We need a six-axis handling arm on its own floor stand. The buyers are contract moulders who run it themselves, three shifts, to take parts off their machines and set them in trays. They pay for their own repairs, so their fitter has to be able to change any motor while the arm stays on its stand. After a power cut it must hold its load, then carry on without a homing run.

It has to reach 940 mm to the wrist centre and carry 5 kg, with the load's centre up to 50 mm from the centre of the tool face. Repeatability within ±0.1 mm. The three big axes should do at least 200°/s and the wrist axes 300°/s. It must swing at least 150° each way, and something solid has to stop the big axes at the end of their range if the controls fail. The arm without its stand stays under 60 kg, because that's what the cell hoists lift. The shoulder pivot sits 650 to 850 mm above the floor, and the stand's foot fits in 550 mm square. Some arms go straight onto machine frames with four M12 threads on a 170 mm square. Tool face to ISO 9409-1-31.5-4-M5. Grippers need two 4 mm air lines and eight 24 V signal cores near the wrist. Nothing may hang outside the arm where it can snag. The air carries dust and some oil mist. The 230 V control cabinet is a separate job.

We'll build about 500 a year. We're a machine builder with general machine tools: we can't make or keep permanent metal moulds or stamping dies, and final assembly is two fitters with hand tools and a bench press.

**Design reasoning**

**What the load asks of each joint**

The upper arm is 480 mm long. The wrist centre lies 455 mm ahead of the elbow axis and 75 mm above it, so full reach is 480 + √(455² + 75²) = 941 mm. The tool face is 100 mm beyond the wrist, which puts the load's centre at up to 1,091 mm from the shoulder.

With estimated link masses of 13.8 kg (upper arm), 4.4 kg (elbow), 4.8 kg (forearm) and 2 kg (wrist and flange), the holding torques are:

- J2: (5 × 1.09 + 13.8 × 0.24 + 4.4 × 0.56 + 4.8 × 0.82 + 2 × 0.96) × 9.81 = 168 N m, against 178 rated.
- J3: (5 × 0.61 + 4.4 × 0.08 + 4.8 × 0.34 + 2 × 0.48) × 9.81 = 59 N m, against 72.
- J4 and J5: 5 × 9.81 × 0.15 = 7.4 N m, about 8 with the wrist, against 17 and 11.
- J6: 5 × 9.81 × 0.05 = 2.5 N m, against 5.4.

J1's axis is vertical, so the weight puts no torque on its drive; the 430 N m peak is there for acceleration.

**Gears without backlash**

At 1,091 mm, 0.1 mm is 19 arc seconds. A planetary gear with one arc minute of play would already lose 0.3 mm at J2. All six joints therefore get bought strain-wave reducers with their own crossed-roller bearings: size 32 at J1 and J2, 25 at J3, 20 at J4, and flat units of size 17 and 14 at J5 and J6.

The motors are 750 W twice, 400 W, 100 W twice and 50 W, each with a brake and an absolute encoder. J3 at 370°/s through 80:1 turns its motor at 370 / 6 × 80 = 4,930 rpm. J6 at 588°/s needs 7,840 rpm, so its motor must be an 8,000 rpm type. J5's driver limits the current so that its motor puts no more than 23 N m on the small gear.

**Forks, with the motors inside**

A one-sided shoulder is simpler, but the J2 motor runs through its reducer and leaves no way for cables. Outside the ear it would also add its 122 mm to the width. The arm therefore swings in a fork. The reducer sits in the left ear, the motor lies in the arm's barrel, and the right ear holds a bearing on a hollow steel sleeve of 90 mm bore, through which the leads pass. J3 and J5 are forks too, with the reducer on the left and a bearing on a hollow sleeve on the right.

At J1 and J4 the leads go through the reducer itself, so each motor stands beside its axis and drives by belt: 40:40 at J1 and 25:40 at J4. The J3 motor is 114 mm long. In line with its reducer it would stick out of the arm, so it lies across the upper arm, 190 mm back, on a 24:24 belt. J5 has a 25:25 belt. Its flat reducer has no input shaft, so a C45 shaft in two small bearings takes the belt's pull.

**Castings for 500 a year**

Permanent moulds are out. Milling the upper arm from solid would start from 626 × 160 × 120 mm, or 32 kg of aluminium, most of it chips. Sand casting over one core gives closed, hollow links from a pattern. Shoulder, upper arm, elbow, forearm and wrist are A356, treated to T6, because they move and count toward the hoist's 60 kg; iron at the same walls weighs 2.7 times as much. The base stands still and is grey iron.

Most of the links' walls are 5 to 8 mm, with 1.5° of draft on the links and 2 mm of stock on machined faces. Bearing and gear seats are cut after casting. Covers are sand cast too, on 1 mm rubber gaskets. Plates are laser cut; sleeves, housings and flanges are turned.

**Stops that leave the swing free**

A full-speed J1 hit needs a long soft pad, about 29° of arc on each side. Set beside a fixed lug, two pads plus a 9° lug and a 9° dog block 76° and leave only ±142°. Instead the pads lie in a groove of the base, at the two ends of a curved steel block. Only the block's lug stands in the dog's path, so the axis turns ±171°. At peak torque the pad sees 430 / 0.0745 = 5.8 kN, or 11 MPa over 21.5 × 24.8 mm.

J2 lands on pairs of 30 mm polyurethane buffers. The rear pair is only 36 mm from the axis: 430 / 0.036 = 12 kN, or 8.4 MPa, from the drive alone. At full speed the stretched arm and its load, 13.2 kg m² by the masses above, bring ½ × 13.2 × 4.66² = 143 J; over 5 mm of crush that averages 29 kN, on top of the drive's 12. Before release the J2 and J3 buffers and their seats must be sized for such hits; at the rear of J2 each millimetre of added height costs 1/36 rad, or 1.6° of travel. J3 has one buffer for folding, and a steel lug against a pad for stretching. At full speed the J1 pad takes ½ × 13.2 × 4.14² = 113 J; over a quarter of its 38 mm that averages 12 kN, or 33 MPa with the drive's 5.8. Whether the J1 and J3 pads bear such hits must be worked out.

**Leads inside, twisted gently**

Two bulkhead connectors on the rear plate carry everything. The harness is clamped on each side of J1 to J5 and hangs loose between, so that no plug takes the twist. About 540 mm of free length at J1 gives 170 / 0.54 = 315° a metre, 510 mm at J4 gives 353°, and 250 mm at J3 gives 95 / 0.25 = 380°, so the leads must be rated for at least ±380° a metre. J2's bow is only about 150 mm long: if its 98° all went into twist, that would be 650° a metre, so the true share has to be found, or the bow lengthened. The J6 leads make two and a half turns inside the J5 sleeve. An M12 socket and two air unions sit on top of the forearm.

Two lithium cells behind the connector plate keep the encoders' turn count. Diodes let a fitter change one at a time.

**The stand**

A 273 × 8 mm pipe with four gussets carries a top plate 390 mm above the floor, which puts the shoulder at 753 mm. The floor plate is 480 mm square. Arm and stand weigh 159 kg and resist tipping with 159 × 9.81 × 0.24 = 374 N m, less than J2's 430 N m peak, so four M16 anchors are needed.

**Assembly and repair**

Bearings are pressed onto the J2 and J3 sleeves on the bench; J5's is pressed on in place, once its sleeve and housing are in. Shoulder and J1 reducer go onto the base first. At J2, J3 and J5 the inner link slides into its fork, the reducer enters from the left and the sleeve from the right. The forearm, with the J4 reducer on it, is bolted to the elbow's front.

The J1 motor, on its 104 mm wide plate, leaves through a 108 mm window behind the connector plate. J3 and J5 motors come out under their side covers, J4's through the elbow's rear opening, and J6's through the nose. Each brake leaves with its motor, so the forearm is propped before J3's is loosened, and so is the wrist before J4's or J5's, unless it already hangs straight down. J2 is the long job: prop the arm, take out the gear's end screw, draw the sleeve, clear away the leads and their brackets, then pass the motor (104 mm over its corners) through the 120 mm bearing seat. A 4 mm pin or key finds zero on every axis afterwards. A new J1 or J4 belt needs the harness unplugged, since it runs through both loops.

**Check against the brief**

- Reach: met, 941 mm. Payload: not shown at full reach, with only 6% in hand at J2 on estimated masses without the harness; the sum must be redone with weighed links and harness, and the links lightened if it passes 178 N m. The working cycle is to be tested.
- Speed: met by gearing, 237°/s at the slowest big axis and 337°/s at the slowest wrist axis.
- Repeatability: to be tested.
- Swing: met, ±170° in use.
- Solid stops: fitted on J1 to J3, but missed at J2. The J2 and J3 buffers are sized for peak torque only, which is too little for a full-speed hit at J2. Buffers, pads and seats for such hits, and the travel they cost, have still to be worked out, and the model doesn't have them. Full-speed hits are to be tested on all three axes.
- Arm mass: not shown yet; 53 kg by estimate leaves 7 kg for harness and grease, which have still to be added up.
- Shoulder height, foot, M12 pattern and tool face: met, at 753 mm, 480 mm square, 170 mm square, and four M5 on 31.5 mm.
- Air and signals: met by two 4 mm unions and an eight-pole socket on top of the forearm, 203 mm behind the wrist axis.
- Nothing outside: met for the arm's own leads; missed for the gripper's, which run outside from the forearm to the tool. They still need a sleeve, clipped to the spare threads on forearm and wrist with no more slack than J5 and J6 ask for, and J6's ±360° must be cut to what it can follow; whether the buyer accepts that, or wants a costlier hollow wrist, is a question to him. The model still lacks the sleeve and still gives J6 its full ±360°.
- Holding without power: J2's brake must hold 168 / 100 = 1.7 N m; to be confirmed with its supplier.
- No homing run: met while either cell has charge, 2.4 Ah / 0.3 mA = 8,000 h without power for each.
- Motor changes on the stand: provided for; J2 is to be tried.
- Dust and oil mist: the covers have gaskets and J1 to J5 have seals, but J6 has no separate seal and the base meets its stand metal to metal; before release J6 needs a seal and the base a bead of sealant, both to be tested.
- 230 V: met by all six motors. 500 a year without permanent moulds: met by sand casting. Assembly by two fitters with hand tools: to be tried.
- Three shifts: open; the life of gears, belts and leads, and the heat of the enclosed motors, are to be calculated for the buyer's cycle.

Weak spots remain. With J3 folded past 76°, the controller must bar some J4 and J5 positions, where the forearm or tool flange would touch the upper arm. The upper arm, the elbow and the two long arm covers may hold small shrinkage voids, so first castings are X-rayed. The hat reducers are drawn shorter than the catalogue's, so their seats and the room round them must be redrawn to the suppliers' drawings before patterns are made.

design.py (build123d, millimetres) builds the pieces and their assembly, and ends with product, the parts list, where each made piece names the folder of its shop programs. Its other words: bodies: what moves as one, the first standing still; joins: how the copies of a body hold; joints: a tree, each at 0 in the pose drawn; couples: gears, screws, belts and cables; cables: drawn only; order: each copy with the way it comes from, and how far; show: about six seconds of the product at work; stands: false if it is held, hung or bolted down; mounted: what a wall, door or bench holds; hosted: borne by the machine named in part_of; part_of: the larger machine; yearly: how many are made in a year; spec: the ratings, loads, sizes and flows of such a product; drives: what moves each axis; tools: tool points with their payload. Part 1 of 5:

FILE: design.py
"""Six-axis handling arm, 940 mm reach, 5 kg payload, on a welded pedestal.

Every link is drawn in its own frame: x along the link (forward), y to the robot's left, z up.
The three forks (J2, J3, J5) carry the reducer in the left ear and a bearing on a hollow cable sleeve in the right one.
"""

import math
from bisect import bisect
from functools import cache
from itertools import accumulate
from types import SimpleNamespace as Sizes

from build123d import *


# ---------------------------------------------------------------- axes
J2_HEIGHT = 363  # J2 crosses J1
ARM_LENGTH = 480
J4_ABOVE = 75
FOREARM_LENGTH = 455
FLANGE_AHEAD = 100
RANGE = {"J1": (-170, 170), "J2": (-80, 98), "J3": (-95, 80), "J4": (-180, 180), "J5": (-120, 120), "J6": (-360, 360)}
POSE = {"J1": -31.5, "J2": 60, "J3": 2.5, "J4": 0, "J5": 27.5, "J6": 0}

# ---------------------------------------------------------------- shop sizes
X, Y, Z, ORIGIN = Vector(1, 0, 0), Vector(0, 1, 0), Vector(0, 0, 1), Vector(0, 0, 0)
ON_FLOOR = (Align.CENTER, Align.CENTER, Align.MIN)
DRAFT = math.tan(math.radians(1.5))
STOCK = 2  # left on cast faces that are machined
PRINT = 25  # length of a core print
LEAD_IN = 0.5
SLIP = 0.03  # comes off a pilot or shaft
WIDE_PLAY = 0.1  # on a milled seat over 100 that only places a whole unit and centres no gear
SEAT_PLAY, JOURNAL_FIT = 0.02, 0.01  # a bearing's outer ring floats in an H7 seat; its inner ring is tight on a k5 journal
PUSH_FIT = 0.05  # a seal or a soft plug over its seat
GRIND = 0.1  # left on a side for grinding
GAP = 2  # between two links
GASKET, GASKET_SET = 1, 0.8  # free and tightened
COVER_WALL, COVER_ROOM = 4, 1.25  # and its machined room round a reducer
PITCH = {3: 0.5, 4: 0.7, 5: 0.8, 6: 1, 8: 1.25, 12: 1.75, 16: 2}
CLEAR = {3: 3.4, 4: 4.5, 5: 5.5, 6: 6.6, 8: 9, 12: 13.5, 16: 17.5}
HEAD = {3: 5.5, 4: 7, 5: 8.5, 6: 10, 8: 13, 12: 18}
SINK = {3: 6, 4: 8}
BUTTON_HEAD, SUNK_HEAD = 1.9, 2.24  # in diameters: ISO 7380 and ISO 10642
BOSS = {3: 9.5, 4: 11}
WASHER = {3: Sizes(bore=3.2, d=7, t=0.5), 4: Sizes(bore=4.3, d=9, t=0.8), 6: Sizes(bore=6.4, d=12, t=1.6)}  # ISO 7089, captive on the screws in the motor plates' slots

# ---------------------------------------------------------------- pedestal
PEDESTAL = Sizes(high=390, plate=15, top=450, top_t=14.5, floor=480, floor_t=20, foot=440, pipe=273, pipe_wall=8, vent=100, bolt_circle=376, anchors=420, stud=80)
PLATE_CHAMFER = 1  # round both faces of each plate
TOP_SEAT = Sizes(x=-68, long=350, wide=214, r=10.5)  # leaves top_t of the top plate
GUSSET = Sizes(reach=207, knee=180, top_reach=162, eye=28, eye_at=(167, 130))
FOOT_TOP = PEDESTAL.floor_t + PEDESTAL.plate
COLUMN_LENGTH = PEDESTAL.high - PEDESTAL.top_t - FOOT_TOP

# ---------------------------------------------------------------- bought drives
# Servo motors of the short-frame kind, with shaft seals: origin on the flange face, shaft along +z.
# The power socket is on the stator (the 400 W motor's on the brake), the encoder's on its cap; each is (out from the axis, to the side, along).
M750 = Sizes(name="AC servo motor 750 W 230 V 2.39 N m 4 A, 80 frame, 24 V brake, 23-bit absolute encoder", frame=80, corner=104, flange=8, spigot=70, pcd=90, screw=5, shaft=19, out=35,
             stator=64, brake=(68, 34), encoder=(54, 24), plug=12, sockets=[(40, 5, -56), (28, -8, -110)], grams=(1500, 600, 650, 150))
M400 = Sizes(name="AC servo motor 400 W 230 V 1.27 N m 2.4 A, 60 frame, 24 V brake, 23-bit absolute encoder", frame=60, corner=80, flange=7, spigot=50, pcd=70, screw=4, shaft=14, out=30,
             stator=62, brake=(54, 30), encoder=(46, 22), plug=12, sockets=[(28, 0, -77), (24, 7, -103)], grams=(760, 290, 350, 100))
M100 = Sizes(name="AC servo motor 100 W 230 V 0.32 N m 1.1 A, 40 frame, 24 V brake, 23-bit absolute encoder", frame=40, corner=52, flange=5, spigot=30, pcd=46, screw=3, shaft=8, out=20,
             stator=52, brake=(38, 26), encoder=(36, 17), plug=8, sockets=[(20, 5, -44), (20, -5, -86)], grams=(290, 90, 190, 50))
M50 = Sizes(name="AC servo motor 50 W 230 V 0.16 N m 1.1 A, to 8000 rpm, 40 frame, 24 V brake, 23-bit absolute encoder", frame=40, corner=52, flange=5, spigot=30, pcd=46, screw=3, shaft=8, out=20,
            stator=58, brake=(38, 16), encoder=(36, 13), plug=8, sockets=[(20, 0, -53), (20, 0, -80)], grams=(240, 60, 160, 50))
SPIGOT_HIGH, PLUG_NOSE = 2.5, 3
KEY = {8: (3, 5.2), 14: (5, 9), 19: (6, 12), 26: (3, 14.2), 45: (6, 24.5)}  # shaft: DIN 6885 key's width, and its back from the axis
KEY_ROOM, SHAFT_FIT = 0.2, 0.02  # over a key; off a key (h9) and off a hollow input shaft (h7)
SHAFT_THREAD = (6, 14)  # in the end of the 19 mm shafts

# Hat reducers: origin on the circular spline's face; the flexspline's flange runs from step to top. Rings are (circle, count, thread).
HAT32 = dict(od=142, pilot=121, spline=115, teeth=82, step=16, top=41, hub=(106, 4), flange_ring=(132, 12, 5), spline_ring=(100, 16, 5), oring=86.5)
R1 = Sizes(**HAT32, name="strain wave reducer size 32 100:1, hollow shaft, crossed-roller output bearing", ratio=100, turn=11.25, shaft=45, bore=36, out=31, key=16, tube_ring=(51, 3, 3), grams=(1050, 1400, 650))
R2 = Sizes(**HAT32, name="strain wave reducer size 32 100:1, motor input with Oldham hub, crossed-roller output bearing", ratio=100, turn=0, shaft=32, bore=M750.shaft, out=0, tube_ring=None, grams=(1050, 1400, 400))
R4 = Sizes(od=90, pilot=75, spline=70, teeth=48, step=14, top=34, hub=(64, 3), flange_ring=(84, 12, 3), spline_ring=(62, 16, 3), turn=0, oring=52,
           name="strain wave reducer size 20 50:1, hollow shaft, crossed-roller output bearing", ratio=50, shaft=26, bore=21, out=24, key=10, tube_ring=(32, 3, 3), grams=(400, 650, 250))
# Cup reducer, with the mounting sizes of a CSF-25-2UH: origin on the output face; the housing's flange runs from step to top, and its hub holds the input shaft's bearing.
R3 = Sizes(od=107, body=86, output=63, disc=12, step=34, top=42, hub=(36, 3.5), spigot=20, flange_ring=(96, 8, 5), output_ring=(42, 8, 8), oring=86, shaft=14, out=60,
           name="strain wave reducer size 25 80:1, input shaft, crossed-roller output bearing", ratio=80, grams=(950, 380, 220))
# Flat cup reducers, with the sizes of a CSD-17-2UH and a CSD-14-2UH: origin on the output face; the case runs from step to top. Cam: the wave generator's two faces.
R5 = Sizes(od=62, step=2, top=26.5, output=38, centre=10, disc=9, teeth=43, cam=(20, 25), bore=15, cam_ring=(21, 4, 3), case_ring=(56, 10, 3), output_ring=(27, 8, 5), oring=47,
           name="strain wave reducer size 17 50:1, flat cup unit, crossed-roller output bearing", ratio=50, grams=(310, 110, 40))
R6 = Sizes(od=55, step=2, top=25, output=31, centre=0, disc=8, teeth=35.5, cam=(19, 24), bore=M50.shaft, hub=(16, 8), case_ring=(49, 6, 3), output_ring=(25, 10, 3), oring=39,
           name="strain wave reducer size 14 80:1, flat cup unit with set-screw hub, crossed-roller output bearing", ratio=80, grams=(250, 70, 35))
J6_LOCK = Sizes(z=28.5, screw=(3, 4), plug=(4, 6))  # the set screw in the J6 wave generator's hub, and the plug of its access hole; both are set with threadlocker
ORING_CORD, ORING_GROOVE = 1.5, (2, 1.15)
THIN_ORING = Sizes(cord=1, wide=1.4, deep=0.75)  # on the cup reducers, and round the spigots of the J2 and J6 motors, which stand in the reducers' grease

# The J5 input shaft takes the belt's pull in two bearings: one in the reducer's output, one in the lid of the housing that holds the reducer in the left ear
INPUT_BEARING = Sizes(bearing="6800", d=10, od=19, wide=5, shoulder=12, grams=(2, 3))
PILOT_BEARING = Sizes(bearing="MR105", d=5, od=R5.centre, wide=4, shoulder=6.5, grams=(0.5, 0.8))
J5_SHAFT = Sizes(d=8, end=11.5, flange=(30, 2.5), collar=0.5, pilot=13, end_float=0.2, fit=0.005, key=(1.5, 8))  # fit: of its k5 journals; key: from the shaft's end, and its length
J5_INPUT = Sizes(body=66, flange=(79, 4), ring=(72.5, 6, 3), turn=30, lip=(16, 1))

# Timing belts and pulleys
HTD5 = Sizes(pitch=5, offset=0.57, groove=3, depth=2.2, back=1.7, belt=10, wide=12, screw=4)
HTD3 = Sizes(pitch=3, offset=0.38, groove=2, depth=1.3, back=1.2, belt=6, wide=7.5, screw=3)
PULLEY_RIM, PULLEY_LIP = 1.5, 2.5
PULLEYS = {"J1 motor pulley": Sizes(belt=HTD5, teeth=40, bore=M750.shaft, set_screw=16), "J1 input pulley": Sizes(belt=HTD5, teeth=40, bore=R1.shaft, set_screw=6),
           "J3 pulley": Sizes(belt=HTD5, teeth=24, bore=M400.shaft, set_screw=8), "J4 input pulley": Sizes(belt=HTD3, teeth=40, bore=R4.shaft, set_screw=4),
           "Small pulley": Sizes(belt=HTD3, teeth=25, bore=M100.shaft, set_screw=5)}
# middle: the belt's plane, from the motor's flange face; opposed: the two shafts point at each other
BELT1 = Sizes(length=430, motor="J1 motor pulley", driven="J1 input pulley", middle=19, opposed=True)
BELT3 = Sizes(length=500, motor="J3 pulley", driven="J3 pulley", middle=20, opposed=False)
BELT4 = Sizes(length=168, motor="Small pulley", driven="J4 input pulley", middle=14.5, opposed=True)
BELT5 = Sizes(length=300, motor="Small pulley", driven="Small pulley", middle=14.75, opposed=False)

# Right-hand supports: a hollow sleeve holds a bearing between its shoulder and a snap ring, and has a land for a shaft seal.
# Reach is from the sleeve's flange to the bearing, seal its outside and width, snap the ring's groove, depth and thickness
# J2 and J3: the sleeve is in the ear, and the bearing floats in the inner link.
SUPPORT2 = Sizes(bearing="6819", d=95, od=120, wide=13, reach=20, land=120, seal=(140, 7), shoulder=101, snap=(93.4, 3.4, 2.5), bore=90, mouth=(98, 18), pilot=R2.pilot, flange=(R2.od, 5),
                 ring=(R2.flange_ring[0], 6, 5), turn=15, link=60, ear=72, grams=(130, 170))
SUPPORT3 = Sizes(bearing="6810", d=50, od=65, wide=7, reach=18, land=65, seal=(72, 4), shoulder=54, snap=(49, 2.3, 1.5), bore=44, mouth=None, pilot=66, flange=(82, 3),
                 ring=(75, 4, 3), turn=45, link=48, ear=60, grams=(22, 30))
# J5: the J6 motor fills the wrist, so the sleeve is sunk in its cheek, and the bearing floats in a housing in the ear.
SUPPORT5 = Sizes(bearing="6709", d=45, od=55, wide=6, reach=9.5, land=50, seal=(58, 4), shoulder=48, snap=(44, 2.3, 1.5), bore=41, mouth=None, pilot=0, flange=(64 - SLIP, 2.5),
                 ring=(57, 3, 3), turn=60, link=30, ear=42, grams=(11, 14))
J5_HOUSING = Sizes(pilot=65, long=8, flange=J5_INPUT.flange, ring=J5_INPUT.ring, turn=J5_INPUT.turn, ear=SUPPORT5.ear)
SNAP_PLAY, SNAP_LAND = 0.1, 1.5  # in the groove, and behind it
SEAT_RELIEF = 1  # round the end of a sleeve's land
CREEP_RING = Sizes(bore=119.5, groove=122.5)  # an O-ring in the J2 seat keeps the outer ring, which turns against the arm's weight, from creeping
TUBE1 = Sizes(d=34, bore=30, flange=(60, 3), length=80)
TUBE4 = Sizes(d=20, bore=17, flange=(40, 2.5), length=66)

# ---------------------------------------------------------------- stops and zero marks
# The pads of J1 and J3 are crushed by a quarter in a hit at full speed, and have room to swell so far. A pad is (width, height); sweep is its angle from its face to the middle of its round end.
# J1: a dog under the shoulder strikes the lug of a curved block, which slides between two pads in a groove of the base. Two shoulder screws in its slots hold it down.
J1_STOP = Sizes(radius=74.5, wide=25, deep=26, sweep=29, pad=(21.5, 26), rib=(56, 144))
J1_LUG = Sizes(near=73.5, far=86, angle=9, r=1)
J1_BLOCK = Sizes(sweep=38, t=24.8, play=0.5, high=41, slots=21, travel=10, slot=9)  # sweep, slots and travel: degrees to each side
J1_KEEPER = Sizes(d=8, neck=25, thread=6, long=11, head=(13, 5.5))  # ISO 7379
J1_DOG = Sizes(plate=(14, 52, 4.5), t=10, high=26.5, screws=[(-1, -18), (-1, 18)], screw=6)  # plate: across, along, corner radius
# J2: the arm's flanks land on buffers on the floor of the fork, whose rear half is a ramp. J3, folding: the elbow lands on one in its fork.
BUFFER = Sizes(d=30, high=10, thread=8, stud=10, boss=(22, 16))
J2_STOP = Sizes(ramp=19, front=66, rear=36, side=40)
# J3, stretching: the lug of a block passes a window in the right ear, runs in a groove of the elbow, and meets a pad. Overrun: degrees past the range to the pad, and to the groove's idle end.
J3_STOP = Sizes(radius=49.5, wide=19, deep=22, sweep=38, pad=(17, 20), angle=206, overrun=(1, 12), buffer=22, wall=5)
J3_LUG = Sizes(near=42, far=57, angle=23, r=2)
J3_BLOCK = Sizes(plate=(15, 54), t=8, shank=(15, 26, 3), high=41, screws=[(0, -19.5), (0, 19.5)], screw=6)
STOP_PLAY = 0.1  # of the J1 dog in its pocket, and of the J3 block in its window
# With an axis at zero, a pin passes through a reamed hole of each link (J1, J2, J3, J5), or a key lies in a notch of each (J4, J6).
# Holes are (x, z) from the axis, in the outer fork; notches are at a radius, and J6's at an angle from below.
ZERO = Sizes(d=4, deep=4, j1=-104, j2=(45, 78), j3=(46.5, 0), j5=(-46, 0), j4=58.5, j6=(27.5, 25.5), j6_angle=30, notch=6, pad=(16, 10), lug=(20, 86.5), plug=(7, 1.5, 5))

# ---------------------------------------------------------------- base
BASE = Sizes(foot=205, foot_t=18, foot_r=16, cove=6, bolts=170, radius=98, high=203, wall=8, well=89, deck=182, ceiling=170, hole=80, dowel=(8, 18), dowel_at=[(93, -55), (93, 55)])
# The J1 motor slides out through the window of the connector box, on its plate and with its pulley.
BOX = Sizes(rear=-223, half=72, high=188, ceiling=180, wall=12, window=(108, 165), window_z=94.5)  # behind the base
J1_SPLINE_Z, J1_HEAD_Z, J1_MOTOR_Z = 178, 171, 138
J1_SEAL = Sizes(radius=93.5, wide=3, deep=3)
# The J1 motor's plate hangs on two shoulder screws in open slots, and is clamped at the rear two; a spring balance in its hook hole sets the belt.
# All four posts stand outside the belt's loop.
J1_PLATE = Sizes(t=6, long=120, wide=104, guides=[(-49, -45), (-49, 45)], slots=[(49, -45), (49, 45)], travel=6, hook=(51, 6), screw=6, boss=16)  # in the motor's frame
GUIDE = Sizes(d=6, neck=J1_PLATE.t + 0.5, thread=5, long=9.5, head=(10, 4.5))  # the plate is as rolled, and slides under these heads
PANEL = Sizes(wide=132, high=182, t=4, z=94, screws=[(y, z) for y in (-60, 60) for z in (-81, -27, 27, 81)])
HAN = Sizes(long=113, wide=43, high=29, flange=4, body=93, cut=(35, 86), inside=18, levers=57, holes=(32, 103), at=[(-32, -27), (32, -27)])  # size 16B bulkhead housing
CELL = Sizes(d=14.5, long=50.5, at=[(-22, 41), (-22, 65)], clip=8)  # ER14505; clip: from its middle
BOARD = Sizes(long=42, wide=36, t=1.6, at=(27, 55), holes=[(-17, -14), (17, 14)], stand=8, cells=[(-10, 11), (-10, 1)], out=(15, 3), pitch=2.5, header=7)

# ---------------------------------------------------------------- shoulder
# Rows: place along the link, the two ends of the outline there, half width, fullness (2 is an ellipse). The shoulder's rows run up z; its front and rear are alike.
SHOULDER_ROWS = [(z, -deep, deep, half, power) for z, deep, half, power in ((203, 98, 98, 2), (226, 97, 99, 2), (254, 89, 108, 2.3), (290, 82, 120, 3.1), (330, 84, 131, 5.6), (J2_HEIGHT, 85, 134, 7))]
SHOULDER = Sizes(ear_r=85, side=100, wall=7, rim=12, floor=274, ring_top=234, opening=110, cover=29, seat=143)
SHOULDER_SCREWS = [(0, 439), (66, 401), (-66, 401), (70, 323), (-70, 323), (0, 238)]
SHOULDER_SCREW_SEAT = 7
LIFTING = Sizes(y=80, z=444, thread=8, seat=20, plug=8)  # a thread in each ear for a DIN 580 eye bolt on a 4 mm washer

# ---------------------------------------------------------------- upper arm
# Stations: place along the link, middle and half of the outline there, and how far its edge is rounded off.
ARM_STATIONS = [(0, 0, 80, 2), (150, -1, 56, 19), (265, 9, 51, 6), (370, 16, 51, 3), (ARM_LENGTH, 0, 66, 2)]
ARM = Sizes(side=SUPPORT2.link, wall=6, side_wall=8, slot=50, motor_face=44, motor_room=118, window=(78, 64), window_x=287, hatch=(96, 64), hatch_x=278, hatch_z=7, motor_z=10)
ARM_SLOT = [(-210, -50), (-96, -3), (-72, 22), (-90, 100)]  # floor of the fork, from J3
ARM_COVER_STATIONS = [(256, 7, 41), (370, 16, 46), (ARM_LENGTH, 0, 63)]
ARM_COVER = Sizes(belt=35, cable=27, edge=22, nose=1.2)
ARM_SCREWS = [(220, 6), (365, 57), (365, -24), (461, 56), (461, -56), (539, 0)]
ARM_SCREW_SEAT = 5
J3_OUTPUT_Y = 26
J3_PLATE = Sizes(t=5, outline=[(-54, 31), (32, 31), (58, 17)], slots=[(-46, -20), (-46, 20), (50, -11), (50, 11)], screw=4)

# ---------------------------------------------------------------- elbow
ELBOW_ROWS = [(0, -20, 112, 46.5, 3.5), (45, -20, 131, 46.5, 3.5), (90, -2, 138, 50, 3.4), (140, 8, 138, 57, 3.3), (192, 14, 136, 60, 3.2)]
ELBOW = Sizes(tail=55, barrel=66, wall=5, front=190, front_wall=172, hole=50, back_face=88, recess=89, hub=66, head_y=16, cover_tilt=42, cover_off=60, cover_lip=3, cover_high=35)
ELBOW_SCREWS = [(-1, -35), (-1, 35), (66, -38), (66, 38), (120, 0)]  # on the sloping face
ELBOW_SCREW_SEAT = 4
J4_SPLINE_X, J4_MOTOR_X = 180, 147
J4_PLATE = Sizes(t=5, outline=[(20.5, 20), (20.5, 4), (38, -8), (38, -21.5)], posts=32.5, post_circle=77, travel=3, screw=4)
J4_SEAL = Sizes(radius=51, wide=3, deep=3)

# ---------------------------------------------------------------- forearm
FOREARM_ROWS = [(190, -61, 61, 60, 3.2), (235, -58, 58, 62, 3.5), (295, -55, 55, 65, 4), (370, -51, 51, 67, 4.5), (FOREARM_LENGTH, -50, 50, 67, 4.5)]
FOREARM = Sizes(ear_r=50, wall=5, side=SUPPORT5.ear, side_wall=8, step=290, slot=33, slot_end=78, slot_r=14, ring_end=226, opening=68, window=(60, 56), window_x=336, cover_wall=3.5)
FOREARM_SCREWS = [(297, -45), (297, 45), (410, -43), (410, 43), (499, 0)]
FOREARM_SCREW_SEAT = 7
J5_COVER_ROWS = [FOREARM_ROWS[1], (FOREARM.step, -55, 55, 65, 4), (328, -53, 53, 80, 3.4), (370, -51, 51, 80, 3.6), (FOREARM_LENGTH, -50, 50, 80, 3.6)]  # swells over the J5 belt
USER = Sizes(x=252, z=52, long=54, wide=40, t=2, r=5, window=(38, 26), screws=[(x, y) for x in (-23, 23) for y in (-15, 15)], socket=(-8, 0), air=[(10, -6.5), (10, 6.5)])
UNION = Sizes(thread=9, pitch=0.75, flats=11, head=3, above=8, below=18, tube=4, grip=11)  # push-in at both ends
PANEL_NUT = 2.5
ACCESSORY = Sizes(spots=[(315, -8), (315, 8)], z=52, side=(243, 50, 44), wrist=(-32, 0, 32.5), thread=4, deep=6)  # the thread in the right side is like the left one
J5_PLATE = Sizes(t=4, long=46, wide=78, post=12, slots=[(x, y) for x in (-13, 13) for y in (-34, 34)], screw=3)

# ---------------------------------------------------------------- wrist
WRIST_ROWS = [(-26, -35, 35, 31, 4), (0, -39, 39, 31.5, 4), (30, -36, 36, 31.5, 3.2), (53, -32, 32, 31.5, 2.1)]
WRIST = Sizes(tail=34, nose=51, motor_face=46, room=43, room_r=7.5, room_end=-46, cheek=64, boss=70, opening=44, head_y=24.5, head_seat=37.5)
J5_OUTPUT_Y = 28.5
J5_HEAD_TRACK = Sizes(radius=R5.case_ring[0] / 2, wide=8, deep=3.5)  # in the left cheek, for the heads of the reducer's screws
LEAD_WAY = Sizes(at=(-10, -10, -19), d=16)  # from the J6 motor's plugs to the right cheek
HATCH = Sizes(x=-20.5, z=-32, long=58, wide=36, t=2, r=5, window=(42, 22), screws=[(x, y) for x in (-25, 25) for y in (-13, 13)])  # over those plugs
ADAPTER = Sizes(d=62, spigot=58, wall=12, long=22, ring=(52, 4, 3), turn=15, sunk=3.5, thread_deep=8)
J6_OUTPUT_X = WRIST.motor_face + ADAPTER.wall + R6.top
HUB = Sizes(neck=42, socket=1.5, rim=4, long=7.5, spigot=(16, 2), ring=(47, 6, 3), sunk=3.2, dowel=(4, 8), dowel_r=17.5)  # between the reducer's bolt ring and the flange's
# ISO 9409-1-31.5-4-M5
FLANGE = Sizes(d=55, spigot=40, spigot_high=6, recess=20, recess_deep=6, circle=31.5, thread=5, pin=5, pin_deep=7, notch=2)

# ---------------------------------------------------------------- harness clips and earth studs
CLIP_LARGE = Sizes(bore=24, band=1, wide=12, offset=19, screw=5)
CLIP_MIDDLE = Sizes(bore=18, band=1, wide=9, offset=14, screw=3)
CLIP_CELL = Sizes(bore=CELL.d, band=1, wide=9, offset=12, screw=3)
CLIP_TUBE = Sizes(bore=14, band=1, wide=9, offset=12, screw=3)
CLIP_SMALL = Sizes(bore=9, band=1, wide=9, offset=10, screw=3)
ARM_CLIP = (333, 14)
COIL = Sizes(r=14.5, turns=2.5)  # of the J6 leads, inside the J5 sleeve; it opens and closes by 2 with the wrist's swing
FOREARM_CLIP = Sizes(x=412, post=8)
# The clips on cast bosses and ledges: where each one's screw seats. The elbow's is along, across and under its sloping face.
BASE_CLIP, ELBOW_CLIP, TUBE_CLIP, WRIST_CLIP = Vector(0, 72, 142), (52, -27, -50), Vector(266, 8, -24), Vector(0, -20.5, COIL.r + CLIP_SMALL.offset)
CLIP_BOSS = {3: 12, 5: 16}
# Two brackets on posts in the upper arm reach past the J2 motor into the sleeve; the leads are tied to their tongues, clear of the motor.
# Radius: of a tongue's inner face; angle: of each from the arm; posts: their circle, and their angle to each side; head: the tongue's end, which is notched for the tie;
# relief: in one edge, where the motor's own leads leave.
BRACKET = Sizes(t=2, bend=2, radius=35, wide=30, long=47, head=(36, 14), relief=(22, 10), angle=33.75, posts=(108, 22.5), post=65, stud=6, screw=4, edge=5.5, tie=4.8)
BRACKET_ROWS = [(4, 4, 4, 4, 4, 4, 4), (4, 4, 2.5, 4, 5, 6, 4)]  # the leads on each, across
TIE_BAND, SPACER_FLATS, SMALL_STUD = 1, {3: 5.5, 4: 7}, 6
EARTH = Sizes(plate=(0, -74), base=Vector(0, -72, BASE_CLIP.Z), sleeve=(55, -8), arm=(346, 42), elbow=(-27, 27), forearm=(378, 25), thread=4, t=0.8, washer=0.5, long=14, barrel=4, wide_barrel=6)


# ================================================================ places and patterns
def facing(at, way, across=None):
    return Plane(at, x_dir=across or (X if abs(way.X) < 0.9 else Y), z_dir=way)


def ring(centre, way, circle, count, start=None):
    """Spots on a bolt circle; the first lies half a step off the x direction unless start says otherwise."""
    angles = [math.radians((180 / count if start is None else start) + 360 * k / count) for k in range(count)]
    return [facing(centre, way).from_local_coords((circle / 2 * math.cos(a), circle / 2 * math.sin(a))) for a in angles]


def spline_spots(hat, centre, way):
    """A hat reducer's threads; the corners of a motor in line cover every fourth."""
    return [s for k, s in enumerate(ring(centre, way, *hat.spline_ring[:2], hat.turn)) if hat.out or k % 4 != 2]


def on(plane, points, z=0):
    return [plane.from_local_coords((u, v, z)) for u, v in points]


def sideways(points, y):
    return [Vector(x, y, z) for x, z in points]


def square(a, b):
    return [(u * a / 2, v * b / 2) for u in (-1, 1) for v in (-1, 1)]


def pitch_d(pulley):
    return pulley.teeth * pulley.belt.pitch / math.pi


def tip_r(pulley):
    return pitch_d(pulley) / 2 - pulley.belt.offset


def centres(belt):
    small, large = pitch_d(PULLEYS[belt.motor]), pitch_d(PULLEYS[belt.driven])
    free = belt.length - math.pi * (small + large) / 2
    return (free + math.sqrt(free ** 2 - 2 * (large - small) ** 2)) / 4


FLOOR = Location()
B = Pos(0, 0, PEDESTAL.high) * Rot(0, 0, -90)
S = B * Rot(0, 0, POSE["J1"])
U = S * Pos(0, 0, J2_HEIGHT) * Rot(0, POSE["J2"] - 90, 0)
E = U * Pos(ARM_LENGTH, 0, 0) * Rot(0, POSE["J3"] + 90, 0)
F = E * Pos(0, 0, J4_ABOVE) * Rot(POSE["J4"], 0, 0)
W = F * Pos(FOREARM_LENGTH, 0, 0) * Rot(0, POSE["J5"], 0)
T = W * Rot(POSE["J6"], 0, 0)

# Joint centres and seats, each in the frame of the link that has them
J2_AT, J3_AT, J4_AT, J5_AT = Z * J2_HEIGHT, X * ARM_LENGTH, Z * J4_ABOVE, X * FOREARM_LENGTH
J2_SPLINE_Y = SUPPORT2.ear - R2.step
SHOULDER_BOTTOM, FOREARM_REAR = BASE.high + GAP, ELBOW.front + GAP
J3_SPAN = math.sqrt(centres(BELT3) ** 2 - ARM.motor_z ** 2)
MOTOR1 = facing((-centres(BELT1), 0, J1_MOTOR_Z), Z, -X)
MOTOR2 = facing(Y * ARM.motor_face, Y, Z)
MOTOR3 = facing((ARM_LENGTH - J3_SPAN, ARM.side, ARM.motor_z), Y, -X)
MOTOR4 = facing((J4_MOTOR_X, 0, J4_ABOVE - centres(BELT4)), X, -Y)
MOTOR5 = facing((FOREARM_LENGTH - centres(BELT5), FOREARM.side + J5_PLATE.post, 0), Y, -X)
MOTOR6 = facing(X * WRIST.motor_face, X, -Z)
PANEL_INSIDE = facing((BOX.rear - GASKET_SET, 0, PANEL.z), -X, -Y)
USER_SEAT = facing((USER.x, 0, USER.z), Z)
HATCH_SEAT = facing((HATCH.x, 0, HATCH.z), -Z)
SLOPE = Vector(-math.sin(math.radians(ELBOW.cover_tilt)), 0, math.cos(math.radians(ELBOW.cover_tilt)))
ELBOW_FACE = facing(SLOPE * ELBOW.cover_off, SLOPE, Y.cross(SLOPE))
J4_POST_DROP = math.sqrt((J4_PLATE.post_circle / 2) ** 2 - J4_PLATE.posts ** 2)
J4_POSTS = [(u * J4_PLATE.posts, J4_POST_DROP - centres(BELT4)) for u in (-1, 1)]
J4_POST_LENGTH = round(ELBOW.front_wall - J4_MOTOR_X - J4_PLATE.t)
RAMP = Z.rotate(Axis.Y, J2_STOP.ramp)
FORK_FLOORS = [facing(J2_AT - way * (J2_HEIGHT - SHOULDER.floor), way, Y.cross(way)) for way in (Z, RAMP)]
J2_BUFFERS = [(on(floor, [(x, -J2_STOP.side), (x, J2_STOP.side)]), floor.z_dir) for floor, x in zip(FORK_FLOORS, (J2_STOP.front, -J2_STOP.rear))]
ARM_FLOOR = sideways(ARM_SLOT[:2], 0)
ARM_RISE = (ARM_FLOOR[1] - ARM_FLOOR[0]).normalized()
J3_BUFFER = ([J3_AT + ARM_FLOOR[1] - ARM_RISE * J3_STOP.buffer], Y.cross(ARM_RISE))
J3_LUG_WAY = X.rotate(Axis.Y, -J3_STOP.angle)
J3_BLOCK_SEAT = facing(J3_AT + J3_LUG_WAY * J3_STOP.radius - Y * ARM.side, -Y, J3_LUG_WAY)
J3_LUG_RUN = [J3_STOP.angle + 90 + limit + way * past for limit, way, past in zip(RANGE["J3"], (-1, 1), J3_STOP.overrun)]  # on the elbow
J3_GROOVE = facing(-Y * SUPPORT3.link, -Y)
J3_PAD_FACE = J3_LUG_RUN[0] - J3_LUG.angle / 2
J3_GROOVE_ENDS = J3_PAD_FACE - J3_STOP.sweep, J3_LUG_RUN[1]
J1_KEEPERS = [Vector(J1_STOP.radius, 0, BASE.deck - J1_STOP.deep).rotate(Axis.Z, side * J1_BLOCK.slots) for side in (1, -1)]
J1_DOG_X = J1_LUG.near + J1_DOG.plate[0] / 2
J1_DOG_SEAT = facing((-J1_DOG_X, 0, SHOULDER_BOTTOM + J1_DOG.t), -Z, -X)
BRACKET_SEATS = [facing(Y * (ARM.motor_face - BRACKET.post), -Y, X.rotate(Axis.Y, -side * BRACKET.angle)) for side in (-1, 1)]
BRACKET_HOLES = [tuple((X * BRACKET.posts[0] / 2).rotate(Axis.Z, side * BRACKET.posts[1]))[:2] for side in (-1, 1)]
BRACKET_POSTS = [spot for plane in BRACKET_SEATS for spot in on(plane, BRACKET_HOLES, -BRACKET.post)]
J6_MARK = -Z.rotate(Axis.X, -ZERO.j6_angle)
ELBOW_CLIP_SEAT = ELBOW_FACE.from_local_coords(ELBOW_CLIP)


# ================================================================ sculpted bodies
def section(x, low, high, half, power, lean):
    """The outline across a link. Both halves lean in from the parting at y = 0, for draft."""
    mid, tall = (low + high) / 2, (high - low) / 2
    lean = min(lean * half, 0.6 * tall)
    turns = [k * math.pi / 400 for k in range(401)]
    rise = [math.sin(t) ** (2 / power) if 0 < k < 400 else 0 for k, t in enumerate(turns)]
    edges = []
    for side in (1, -1):
        fine = [Vector(x, side * half * r, mid + (tall - lean * r) * math.copysign(abs(math.cos(t)) ** (2 / power), math.cos(t))) for t, r in zip(turns, rise)]
        run = [0, *accumulate((b - a).length for a, b in zip(fine, fine[1:]))]
        spots = [(bisect(run, s := run[-1] * k / 14) - 1, s) for k in range(1, 14)]
        points = [fine[0], *(fine[i] + (fine[i + 1] - fine[i]) * ((s - run[i]) / (run[i + 1] - run[i])) for i, s in spots), fine[-1]]
        ways = [Vector(0, way * side * half, -lean).normalized() * (run[-1] / 14) for way in (1, -1)]
        edges.append(Edge.make_spline(points, ways, parameters=list(range(15)), scale=False))
    return Wire(edges)


def closing(row, depth):
    """Rows that close a link round a joint's axis."""
    x, low, high, half, power = row
    mid, tall = (low + high) / 2, (high - low) / 2
    return [(x + depth * math.sqrt(1 - f * f), mid - tall * f, mid + tall * f, half * (1 - (1 - f * f) ** (power / 2)) ** (1 / power), power)
            for f in (0.99, 0.97, 0.93, 0.87, 0.8, 0.7, 0.6, 0.5, 0.4, 0.3, 0.2, 0.12)]


def even(rows, count):
    """Rows at even steps, on curves that never overshoot the given ones."""
    steps = [math.hypot(b[0] - a[0], max(abs(v - u) for u, v in zip(a[1:4], b[1:4]))) for a, b in zip(rows, rows[1:])]
    rates = [[(v - u) / h for u, v in zip(a, b)] for a, b, h in zip(rows, rows[1:], steps)]
    slopes = [rates[0], *([2 * p * q / (p + q) if p * q > 0 else 0 for p, q in zip(a, b)] for a, b in zip(rates, rates[1:])), rates[-1]]
    out = []
    for i in range(count):
        s, k = i * sum(steps) / (count - 1), 0
        while k < len(steps) - 1 and s > steps[k]:
            s, k = s - steps[k], k + 1
        t, h = s / steps[k], steps[k]
        out.append([(1 + 2 * t) * (1 - t) ** 2 * a + t * (1 - t) ** 2 * h * p + t * t * (3 - 2 * t) * b + t * t * (t - 1) * h * q
                    for a, b, p, q in zip(rows[k], rows[k + 1], slopes[k], slopes[k + 1])])
    return out


def body(rows, wall=0, start=0, end=0, count=26):
    """A smooth solid along x through the rows, its ends rounded over start and end; with a wall, the room inside it."""
    if wall:
        def slope(k, i):
            before, after = rows[max(k - 1, 0)], rows[min(k + 1, len(rows) - 1)]
            return (after[i] - before[i]) / (after[0] - before[0])
        rows = [(r[0], *(r[i] + way * wall * math.hypot(1, slope(k, i)) for i, way in ((1, 1), (2, -1), (3, -1))), r[4]) for k, r in enumerate(rows)]
    rows = even([*(closing(rows[0], wall - start)[::-1] if start else []), *rows, *(closing(rows[-1], end - wall) if end else [])], count)
    near = [(rows[max(k - 1, 0)], rows[min(k + 1, count - 1)]) for k in range(count)]
    steep = [min(math.hypot(1, max(abs(b[1] - a[1]), abs(b[2] - a[2])) / (b[0] - a[0])), 4) for a, b in near]
    return Solid.make_loft([section(*r, DRAFT * s) for r, s in zip(rows, steep)])


def outline(stations, y):
    """A link seen from the side: a circle at each end, and flowing flanks past the stations between."""
    flanks, tips = [], []
    for side in (1, -1):
        points = [Vector(x, y, z + side * r) for x, z, r in stations[1:-1]]
        ends, ways = [], []
        for (x, z, r), near, way in ((stations[0], points[0], 1), (stations[-1], points[-1], -1)):
            reach = near - Vector(x, y, z)
            a = math.atan2(reach.Z, reach.X) + side * way * math.acos(r / reach.length)
            ends.append(Vector(x + r * math.cos(a), y, z + r * math.sin(a)))
            ways.append((near - ends[-1]).normalized() * way)
        flanks.append(Edge.make_spline([ends[0], *points, ends[1]], ways))
        tips.append(ends)
    (x0, z0, r0), (x1, z1, r1) = stations[0], stations[-1]
    return Wire([flanks[0], Edge.make_three_point_arc(tips[0][1], (x1 + r1, y, z1), tips[1][1]), flanks[1], Edge.make_three_point_arc(tips[1][0], (x0 - r0, y, z0), tips[0][0])])


def crowned(stations, half, wall=0):
    """A link of one width, crowned across it and rounded at its edges."""
    shares = [math.sin(math.radians(80) * k / 6) / math.sin(math.radians(80)) for k in range(7)]
    left = Solid.make_loft([outline([(x, z, r - wall - DRAFT * half * f - edge * (0.15 * f ** 2 + 0.85 * f ** 7)) for x, z, r, edge in stations], half * f) for f in shares])
    return left.fuse(left.mirror(Plane.XZ)).solid()


def lid(stations, y, high, wall=0):
    """A long cover standing on y: round-edged, flat-topped, and running out toward its first station."""
    wires = []
    for k in range(7):
        t = math.radians(84) * k / 6
        rise = (high - wall) * math.sin(t)
        inset = (ARM_COVER.edge - wall) * (1 - math.cos(t)) + 2 * DRAFT * rise
        (x, z, r), *rest = [(x, z, r - wall - inset) for x, z, r in stations]
        wires.append(outline([(x + ARM_COVER.nose * inset, z, r), *rest], y + rise))
    return Solid.make_loft(wires)


def inside(wire, by, level, crown=0, way=Y, start=0, count=40):
    """An outline drawn in by a distance and by a share of its size, and moved to a level along its normal."""
    centre, points = Face(wire).center(), []
    for k in range(count):
        point, normal = wire @ (t := (start + k / count) % 1), (wire % t).cross(way)
        point += normal * by * math.copysign(1, normal.dot(centre - point))
        point += (centre - point) * crown
        points.append(point + way * (level - point.dot(way)))
    return Wire([Edge.make_spline(points, periodic=True, parameters=list(range(count + 1)))])


def dome(wire, y, high, wall=0):
    """A domed cover on an outline."""
    turns = [math.radians(86) * k / 7 for k in range(8)]
    return Solid.make_loft([inside(wire, wall + 2 * DRAFT * (rise := (high - wall) * math.sin(t)), y + rise, 0.62 * (1 - math.cos(t)) ** 1.5) for t in turns])


# ================================================================ plain features
def block(x, y, z):
    return Solid.make_box(x[1] - x[0], y[1] - y[0], z[1] - z[0], Plane((x[0], y[0], z[0])))


def rod(at, way, d, length):
    return Solid.make_cylinder(d / 2, length, facing(at, way))


def tapered(at, way, d, length, draft=DRAFT):
    return Solid.make_cone(d / 2, d / 2 - draft * length, length, facing(at, way))


def polygon(points, radius=0):
    face = Face(Wire.make_polygon(points))
    return face.fillet_2d(radius, face.vertices()) if radius else face


def prism(plane, long, wide, radius, length):
    corners = [(-long / 2, -wide / 2), (long / 2, -wide / 2), (long / 2, wide / 2), (-long / 2, wide / 2)]
    return Solid.extrude(polygon(on(plane, corners), radius), plane.z_dir * length)


def half_section(points):
    """The face that a turned shape is revolved from; its points are (diameter, z)."""
    return polygon([(d / 2, 0, z) for d, z in points])


def arc_points(radius, start, end):
    return [(X * radius).rotate(Axis.Z, a) for a in (start, (start + end) / 2, end)]


def arc_slot(radius, wide, start, end):
    """A round-ended arc about z; its angles go from x toward y."""
    far, near = arc_points(radius + wide / 2, start, end), arc_points(radius - wide / 2, start, end)
    caps = [Vector(radius, side * wide / 2).rotate(Axis.Z, a) for a, side in ((start, -1), (end, 1))]
    return Face(Wire([Edge.make_three_point_arc(*p) for p in (far, (far[2], caps[1], near[2]), near, (near[0], caps[0], far[0]))]))


def pilot_size(d):
    return d - SLIP


def seat_size(d):
    return d + WIDE_PLAY if d > 100 else d


def lump(first, *more):
    return first.fuse(*more) if more else first


def both_sides(solid):
    return [solid, solid.mirror(Plane.XZ)]


# ================================================================ machined features
# Each cuts the piece that is being built, from the side that "way" points to, and is listed for the machining programs.
CUTS = []


def machine(kind, tools, way, **sizes):
    add(tools, mode=Mode.SUBTRACT)
    CUTS.append(Sizes(kind=kind, way=way, **sizes))


def stepped(spots, way, steps, above=0):
    """Round cutters of (diameter, depth) steps."""
    tool = Solid.revolve(half_section([(0, above), (steps[0][0], above), *((d, -z) for d, z in steps), (0, -steps[-1][1])]), 360, Axis.Z)
    return [Location(facing(spot, way)) * tool for spot in spots]


def faced(plane, long, wide, wall=0):
    """A flat face. With a wall, it ends in a shoulder of that height at its rear."""
    machine("face", [prism(plane, long, wide, 0, wall or 3 * STOCK)], plane.z_dir, plane=plane, long=long, wide=wide, wall=wall)


def bored(at, way, d, depth, cored=0, fit=False, above=STOCK, lead_in=LEAD_IN):
    steps = [(d + 2 * lead_in, 0.001), (d, lead_in), (d, depth)] if lead_in else [(d, depth)]
    machine("bore", stepped([at], way, steps, above), way, spots=[at], d=d, depth=depth, cored=cored, fit=fit, above=above, lead_in=lead_in)


def drilled(spots, way, d, depth, above=0, sink=0):
    """Sink: the mouth of a 90 degree countersink."""
    steps = [(sink, 0.001), (d, (sink - d) / 2), (d, depth)] if sink else [(d, depth)]
    machine("drill", stepped(spots, way, steps, above), way, spots=spots, d=d, depth=depth, above=above, sink=sink)


def reamed(spots, way, d, depth, relief=1.5, above=0):
    """The drill goes deeper than the reamer by the relief."""
    steps = [(d, depth), (d - 0.2, depth), (d - 0.2, depth + relief)] if relief else [(d, depth)]
    machine("ream", stepped(spots, way, steps, above), way, spots=spots, d=d, depth=depth, relief=relief, above=above)


def tapped(spots, way, thread, depth, through=False, above=0, run_out=2.5):
    """In a blind hole the drill goes deeper than the tap by the run-out, in pitches."""
    core, depth = thread - PITCH[thread], depth + 2 * PITCH[thread] * through
    drill = depth + (1.6 if through else run_out) * PITCH[thread]
    machine("tap", stepped(spots, way, [(thread, depth), (core, depth), (core, drill)], above), way, spots=spots, d=thread, depth=depth, core=core, drill=drill, above=above)


def spot_faced(spots, way, d, above):
    """Seats for screw heads; the spots lie on the seats."""
    machine("seat", stepped([s + way * above for s in spots], way, [(d, above)]), way, spots=spots, d=d, above=above)


def back_faced(at, way, d, hole, wide=2 * STOCK, name="back face"):
    """A seat on the far side of a wall, or a groove in a bore, cut through the hole."""
    machine("back", [rod(at, -way, d, wide)], way, spots=[at], d=d, hole=hole, wide=wide, name=name)


def pocketed(plane, long, wide, radius, above):
    machine("pocket", [prism(plane, long, wide, radius, above)], plane.z_dir, plane=plane, long=long, wide=wide, radius=radius, above=above)


def round_groove(at, way, groove, name="seal groove"):
    tool = rod(at, -way, 2 * groove.radius + groove.wide, groove.deep) - rod(at, -way, 2 * groove.radius - groove.wide, groove.deep)
    machine("groove", [tool], way, at=at, radius=groove.radius, wide=groove.wide, depth=groove.deep, through=None, name=name)


def stop_groove(plane, stop, start, end, above):
    """An arc that holds a stop's pads, or guides its block."""
    tool = Location(plane.offset(above)) * Solid.extrude(arc_slot(stop.radius, stop.wide, start, end), -Z * (stop.deep + above))
    machine("groove", [tool], plane.z_dir, at=plane.origin + plane.z_dir * above, radius=stop.radius, wide=stop.wide, depth=stop.deep + above,
            through=[plane.from_local_coords(p) for p in arc_points(stop.radius, start, end)], name="groove of the stop")


def stop_pocket(plane, across, along, radius, deep):
    """Takes the blow on a stop's steel piece, so that its screws only hold it down."""
    pocketed(facing(plane.origin, plane.z_dir, plane.y_dir), along + STOP_PLAY, across + STOP_PLAY, radius - 0.25, deep)


def bearing_depth(support):
    """The bearing's depth in the inner link."""
    return support.reach - support.ear + support.link


def seat_depth(support):
    return bearing_depth(support) + support.wide + 3


def support_seat(support):
    """The inner link's seat for the seal, a relief round the end of the sleeve's land, and the bore in which the bearing floats."""
    (d, wide), face, cored, mouth = support.seal, -Y * support.link, support.od - 3 * STOCK, bearing_depth(support) - LEAD_IN
    bored(face, -Y, d, wide, cored, fit=True)
    bored(face + Y * wide, -Y, support.land + 2 * SEAT_RELIEF, mouth - wide, cored, above=0, lead_in=mouth - wide - LEAD_IN)
    bored(face + Y * mouth, -Y, support.od + SEAT_PLAY, seat_depth(support) + 1 - mouth, cored, fit=True, above=0)


def zero_hole(at, way, thick=0):
    """Through an ear of this thickness, or blind in the link behind it."""
    reamed([at], way, ZERO.d, thick + 1 if thick else ZERO.deep, 1, above=1)


def zero_notch(end, way, out, radius, deep=ZERO.notch):
    """In the edge of a link's end face."""
    notched([end + out * radius - way * deep], [out], way, ZERO.d, ZERO.notch, deep + 1, "zero notch")


def buffer_bosses(spots, way):
    return [rod(spot, -way, *BUFFER.boss) for spot in spots]


def sleeve_seat(centre, support, cored, thick):
    """The right ear's bore and threads for a sleeve or a bearing housing."""
    bored(centre - Y * support.ear, -Y, seat_size(support.pilot), thick + 1, cored, fit=True, above=0)
    tapped(sleeve_screws(centre, support), -Y, support.ring[2], thick + 1, through=True)


def sleeve_screws(centre, support):
    return ring(centre - Y * support.ear, -Y, *support.ring[:2], support.turn)


def slots(spots, outs, way, d, length, high):
    slot = rod(ORIGIN, Z, d, high).fuse(block((0, length), (-d / 2, d / 2), (0, high)))
    return [Location(facing(s, way, out)) * slot for s, out in zip(spots, outs)]


def notched(spots, outs, way, d, length, above, name="screw seat"):
    """Seats for screw heads that are open toward an edge; the spots lie on the seats."""
    machine("notch", slots(spots, outs, way, d, length, above), way, spots=spots, outs=outs, d=d, length=length, above=above, name=name)


# ================================================================ castings
# Each has an outer body and a core, both with the stock that is machined off; the core's prints reach outside.
BASE_BOLTS = [Vector(x, y, 0) for x, y in square(BASE.bolts, BASE.bolts)]
BASE_DOWELS = [Vector(x, y, 0) for x, y in BASE.dowel_at]
BOX_FACE = facing((BOX.rear, 0, PANEL.z), -X, -Y)


def drafted(long, wide, radius, x, low, high, degrees):
    with BuildPart() as part:
        with BuildSketch(Plane((x, 0, low))):
            RectangleRounded(long, wide, radius)
        extrude(amount=high - low, taper=degrees)
    return part.part


def base_cove(lean):
    """The blend of column and foot, which runs out at the foot's sides."""
    low = BASE.foot_t + 1
    root, r = BASE.radius + lean * (BASE.high - low - BASE.cove), BASE.cove
    with BuildPart() as cove:
        with BuildSketch(Plane.XZ):
            Polygon((0, low - 3), (root + r, low - 3), (root + r, low), (root, low + r), (0, low + r), align=None)
            with Locations((root + r, low + r)):
                Circle(r, mode=Mode.SUBTRACT)
        revolve(axis=Axis.Z)
        add(drafted(BASE.foot - 0.4, BASE.foot - 0.4, BASE.foot_r, 0, -STOCK, low + r, 1.5), mode=Mode.INTERSECT)
    return cove.part

@cache
def base_outer():
    lean = math.tan(math.radians(1))
    column = tapered(-Z * STOCK, Z, 2 * (BASE.radius + lean * BASE.high), BASE.high + 2 * STOCK, lean)
    rear = BOX.rear - STOCK - lean * BOX.high
    box = drafted(-rear, 2 * BOX.half, 8, rear / 2, -STOCK, BOX.high, 1)
    foot = drafted(BASE.foot, BASE.foot, BASE.foot_r, 0, -STOCK, BASE.foot_t + 1, 1.5)
    with BuildPart() as outer:
        add(column)
        add(box.fillet(4, box.edges().group_by(Axis.Z)[-1]))
        add(foot.fillet(3, foot.edges().group_by(Axis.Z)[-1]))
        add(base_cove(lean))
        well = tapered(Z * (BASE.high + STOCK), -Z, 2 * BASE.well, BASE.high + STOCK - BASE.deck)
        add(well.fillet(3, well.edges().sort_by(Axis.Z)[:1]), mode=Mode.SUBTRACT)
        add(tapered((ZERO.j1, 0, BASE.high - 1), -Z, ZERO.pad[0], BASE.high - BOX.high + 1, -DRAFT) - rod(ORIGIN, Z, 2 * BASE.radius - 2, BASE.high))
    return outer.part


def base_prints():
    wide, high = BOX.window
    return [tapered(Z * (BASE.deck - 1), Z, BASE.hole, PRINT), block((BOX.rear - STOCK - PRINT, BOX.rear - 1), (-wide / 2, wide / 2), (-STOCK, BOX.window_z + high / 2)),
            block((BOX.rear - STOCK - PRINT, 0), (-wide / 2, wide / 2), (-STOCK - PRINT, -STOCK)), tapered(-Z * STOCK, -Z, 2 * (BASE.radius - BASE.wall), PRINT)]


def j1_posts():
    return on(MOTOR1, J1_PLATE.guides + J1_PLATE.slots, J1_PLATE.t)


@cache
def base_core():
    lean = math.tan(math.radians(1))
    column = tapered(-Z * STOCK, Z, 2 * (BASE.radius - BASE.wall + lean * BASE.high), BASE.ceiling + STOCK, lean)
    rear = BOX.rear + BOX.wall - lean * BOX.high
    box = drafted(-rear, 2 * (BOX.half - BASE.wall), 8, rear / 2, -STOCK, BOX.ceiling, 1)
    rib, rib_z = J1_STOP.rib
    with BuildPart() as core:
        add([s.fillet(4, s.edges().group_by(Axis.Z)[-1]) for s in (column, box)])
        add(rod(Z * BASE.ceiling, Z, 2 * BASE.radius, BOX.ceiling - BASE.ceiling), mode=Mode.SUBTRACT)
        add(block((0, 100), (-100, 100), (rib_z, BASE.ceiling)) - rod(Z * rib_z, Z, 2 * rib, BASE.ceiling - rib_z), mode=Mode.SUBTRACT)
        for spots, d in ((j1_posts(), J1_PLATE.boss), ([BASE_CLIP, EARTH.base], CLIP_BOSS[CLIP_LARGE.screw])):
            add([tapered(s - Z * STOCK, Z, d, BOX.ceiling - s.Z + 2 * STOCK, -DRAFT) for s in spots], mode=Mode.SUBTRACT)
        add(rod(Z * (BASE.ceiling - 1), Z, BASE.hole, BASE.deck - BASE.ceiling))
        add(prism(facing((BOX.rear - 4 * STOCK, 0, BOX.window_z), X), *BOX.window, 8, BOX.wall + 6 * STOCK))
    return core.part


def make_base():
    with BuildPart() as base:
        add(base_outer())
        add(lump(base_core(), base_prints()[0]), mode=Mode.SUBTRACT)
        # underside: mounting face, bolts, dowels, seats for the reducer's screws, the motor plate, the harness clip and the earth stud
        faced(facing(((BOX.rear + BASE.foot / 2) / 2, 0, 0), -Z), BASE.foot / 2 - BOX.rear + 20, BASE.foot + 10)
        drilled(BASE_BOLTS, -Z, CLEAR[12], BASE.foot_t + 2)
        reamed(BASE_DOWELS, -Z, BASE.dowel[0], BASE.dowel[1] / 2 + 1)
        spot_faced(spline_spots(R1, Z * J1_HEAD_Z, -Z), -Z, 12, 3)
        posts = j1_posts()
        spot_faced(posts, -Z, J1_PLATE.boss + 2, STOCK + 1)
        spot_faced([BASE_CLIP, EARTH.base], -Z, CLIP_BOSS[CLIP_LARGE.screw] + 2, STOCK + 1)
        tapped(posts[:2], -Z, GUIDE.thread, 12)
        tapped(posts[2:], -Z, J1_PLATE.screw, 13)
        tapped([BASE_CLIP], -Z, CLIP_LARGE.screw, 11)
        tapped([EARTH.base], -Z, EARTH.thread, 9)
        # top: rim with its seal, reducer seat, stop groove, zero hole, bolt seats
        faced(facing(Z * BASE.high, Z), 2 * BASE.radius + 4, 2 * BASE.radius + 4)
        round_groove(Z * BASE.high, Z, J1_SEAL)
        bored(Z * BASE.deck, Z, seat_size(R1.spline), BASE.deck - J1_SPLINE_Z, BASE.hole, fit=True, above=0)
        drilled(spline_spots(R1, Z * J1_SPLINE_Z, Z), Z, CLEAR[5], J1_SPLINE_Z - J1_HEAD_Z + 1)
        sweep = J1_BLOCK.sweep + J1_STOP.sweep
        stop_groove(facing(Z * BASE.deck, Z), J1_STOP, -sweep, sweep, 3)
        tapped(J1_KEEPERS, Z, J1_KEEPER.thread, J1_KEEPERS[0].Z - J1_STOP.rib[1], through=True, above=1)
        zero_hole(Vector(ZERO.j1, 0, BASE.high - 1), Z)
        spot_faced([s + Z * BASE.foot_t for s in BASE_BOLTS], Z, 25, 3)
        # rear: seat of the connector plate
        faced(BOX_FACE, 2 * BOX.half + 4, BOX.high + 6)
        tapped(on(BOX_FACE, PANEL.screws), -X, 4, 6.5, run_out=1.5)
    return base.part


@cache
def shoulder_skin(wall=0):
    return Rot(0, -90, 0) * body(SHOULDER_ROWS, wall, end=SHOULDER.ear_r)


@cache
def shoulder_outline():
    """The rim of an ear, where its cover meets it."""
    ear = shoulder_skin() & block((-200, 200), (SHOULDER.side, 200), (0, 600))
    return ear.faces().filter_by(Plane.XZ).sort_by(Axis.Y)[0].outer_wire()


@cache
def shoulder_outer():
    (long, high), (d, radius) = ZERO.pad, ZERO.lug
    with BuildPart() as outer:
        add(shoulder_skin() & block((-200, 200), (-SHOULDER.side - STOCK, SHOULDER.side + STOCK), (0, 600)))
        # lugs for the zero holes of J1 and J2
        with BuildSketch(Plane.XZ):
            with Locations((ZERO.j1 + 3, SHOULDER_BOTTOM + 1 + high / 2)):
                RectangleRounded(long + 6, high, 2)
        extrude(amount=long / 2, both=True, taper=1.5)
        add(tapered(J2_AT + sideways([ZERO.j2], 0)[0].normalized() * radius - Y * SUPPORT2.ear, Y, d, SUPPORT2.ear, -DRAFT))
    return outer.part


def shoulder_slot(half, floor, radius):
    """The fork that the upper arm swings in, or that room grown by a wall."""
    def trough(plane, long, high):
        return prism(facing(plane.from_local_coords((-long / 2, 0, floor - SHOULDER.floor + high / 2)), plane.x_dir, Y), 2 * half, high, radius, long)

    level, ramp = FORK_FLOORS
    return (trough(level, 2 * (BASE.radius + PRINT), J2_HEIGHT + SHOULDER.ear_r + PRINT + 2 * radius - floor) & trough(ramp, 600, 400)).solid()


def lifting_spots():
    return [Vector(0, side * LIFTING.y, LIFTING.z) for side in (1, -1)]


def shoulder_prints():
    window = Solid.extrude(Face(inside(shoulder_outline(), SHOULDER.rim, SHOULDER.side - SHOULDER.rim - 2)), Y * (SHOULDER.rim + PRINT))
    return [shoulder_slot(ARM.side + GAP, SHOULDER.floor, 6), *both_sides(window), rod(Z * (SHOULDER_BOTTOM - PRINT), Z, SHOULDER.opening, SHOULDER.ring_top - SHOULDER_BOTTOM + PRINT + 2)]


@cache
def shoulder_core():
    inner = SHOULDER.side - SHOULDER.rim + 2
    with BuildPart() as core:
        add(shoulder_skin(SHOULDER.wall))
        add(block((-200, 200), (-inner, inner), (SHOULDER.ring_top, 600)), mode=Mode.INTERSECT)
        add(shoulder_slot(SUPPORT2.ear + STOCK, SHOULDER.floor - SHOULDER.wall, 16), mode=Mode.SUBTRACT)
        add(rod(J2_AT - Y * inner, Y, R2.pilot - 3 * STOCK, 2 * inner))
        add([*(boss for seat in J2_BUFFERS for boss in buffer_bosses(*seat)), *(rod(s, -Z, LIFTING.seat + 4, 12) for s in lifting_spots())], mode=Mode.SUBTRACT)
    return core.part


def make_shoulder():
    with BuildPart() as shoulder:
        add(shoulder_outer())
        for hollow in (shoulder_core(), shoulder_prints()):
            add(hollow, mode=Mode.SUBTRACT)
        # underside: seat of the J1 reducer's flange, pocket of the stop dog, zero hole
        seat = J1_SPLINE_Z + R1.top
        faced(facing(Z * SHOULDER_BOTTOM, -Z), 2 * BASE.radius + 10, 2 * BASE.radius + 10)
        bored(Z * SHOULDER_BOTTOM, -Z, seat_size(R1.od), seat - SHOULDER_BOTTOM, SHOULDER.opening, fit=True, above=0)
        tapped(ring(Z * seat, -Z, *R1.flange_ring[:2]), -Z, 5, SHOULDER.ring_top - seat + 1, through=True)
        stop_pocket(J1_DOG_SEAT, *J1_DOG.plate, J1_DOG.t)
        tapped(on(J1_DOG_SEAT, J1_DOG.screws), -Z, J1_DOG.screw, SHOULDER.ring_top - J1_DOG_SEAT.origin.Z + 1, through=True, above=1)
        zero_hole(Vector(ZERO.j1, 0, SHOULDER_BOTTOM + 1), -Z, ZERO.pad[1])
        # ears
        thick = SUPPORT2.ear - ARM.side - GAP
        for way in (Y, -Y):
            faced(facing(J2_AT - Z * 25 + way * SHOULDER.side, way), 190, 230)
            bored(J2_AT + way * SHOULDER.side, way, SHOULDER.seat, SHOULDER.side - SUPPORT2.ear, R2.pilot - 3 * STOCK, above=0, lead_in=0)
            tapped(sideways(SHOULDER_SCREWS, way.Y * SHOULDER.side), way, 4, 7.3, run_out=1.5)
        bored(J2_AT + Y * SUPPORT2.ear, Y, seat_size(R2.pilot), thick + 1, R2.pilot - 3 * STOCK, fit=True, above=0)
        tapped(ring(J2_AT + Y * SUPPORT2.ear, Y, *R2.flange_ring[:2]), Y, 5, thick + 1, through=True)
        sleeve_seat(J2_AT, SUPPORT2, R2.pilot - 3 * STOCK, thick)
        zero_hole(J2_AT + sideways([ZERO.j2], -SUPPORT2.ear)[0], -Y, thick)
        # top: lifting threads, and the buffers' threads in the floor of the fork
        spot_faced(lifting_spots(), Z, LIFTING.seat, 4)
        tapped(lifting_spots(), Z, LIFTING.thread, LIFTING.z - J2_HEIGHT - SHOULDER.seat / 2, through=True)
        for spots, way in J2_BUFFERS:
            tapped(spots, way, BUFFER.thread, BUFFER.boss[1], through=True, above=1)
    return shoulder.part


@cache
def upper_arm_outer():
    return crowned(ARM_STATIONS, ARM.side + STOCK)


def arm_slot(back=0):
    """The fork that the elbow swings in, or that room grown by a wall."""
    tip, side = ARM_LENGTH + ARM_STATIONS[-1][2] + PRINT, ARM.slot + 2 * back
    floor = [(ARM_LENGTH + x - 1.2 * back, z + 0.5 * back) for x, z in ARM_SLOT]
    corners = [(floor[0][0], -100), *floor, (tip, floor[-1][1]), (tip, -100)]
    return Solid.extrude(polygon(sideways(corners, -side), 12), Y * 2 * side)


def upper_arm_prints():
    reach = ARM.side + PRINT
    return [arm_slot(), prism(facing((ARM.window_x, 0, ARM.motor_z), Y), *ARM.window, 10, reach), prism(facing((ARM.hatch_x, 0, ARM.hatch_z), -Y), *ARM.hatch, 10, reach),
            rod(-Y * reach, Y, SUPPORT2.od - 3 * STOCK, reach), rod(ORIGIN, Y, M750.spigot - 3 * STOCK, reach),
            rod(J3_AT, Y, R3.body - 3 * STOCK, reach), rod(J3_AT, -Y, SUPPORT3.pilot - 3 * STOCK, reach)]


@cache
def upper_arm_core():
    barrel = 2 * ARM_STATIONS[0][2] - 2
    with BuildPart() as core:
        add(crowned(ARM_STATIONS, ARM.side - ARM.side_wall, ARM.wall))
        add(arm_slot(ARM.wall), mode=Mode.SUBTRACT)
        add(rod(Y * (ARM.motor_face - STOCK), Y, barrel, 20), mode=Mode.SUBTRACT)
        add([rod(-Y * (ARM.side - deep), -Y, d, 30) for d, deep in ((barrel, SUPPORT2.seal[1] + ARM.wall), (SUPPORT2.od + 14, seat_depth(SUPPORT2)))], mode=Mode.SUBTRACT)
        add(buffer_bosses(*J3_BUFFER), mode=Mode.SUBTRACT)
    return core.part


def arm_clip_spot():
    return Vector(ARM_CLIP[0], -ARM.side, ARM_CLIP[1] - CLIP_MIDDLE.offset)
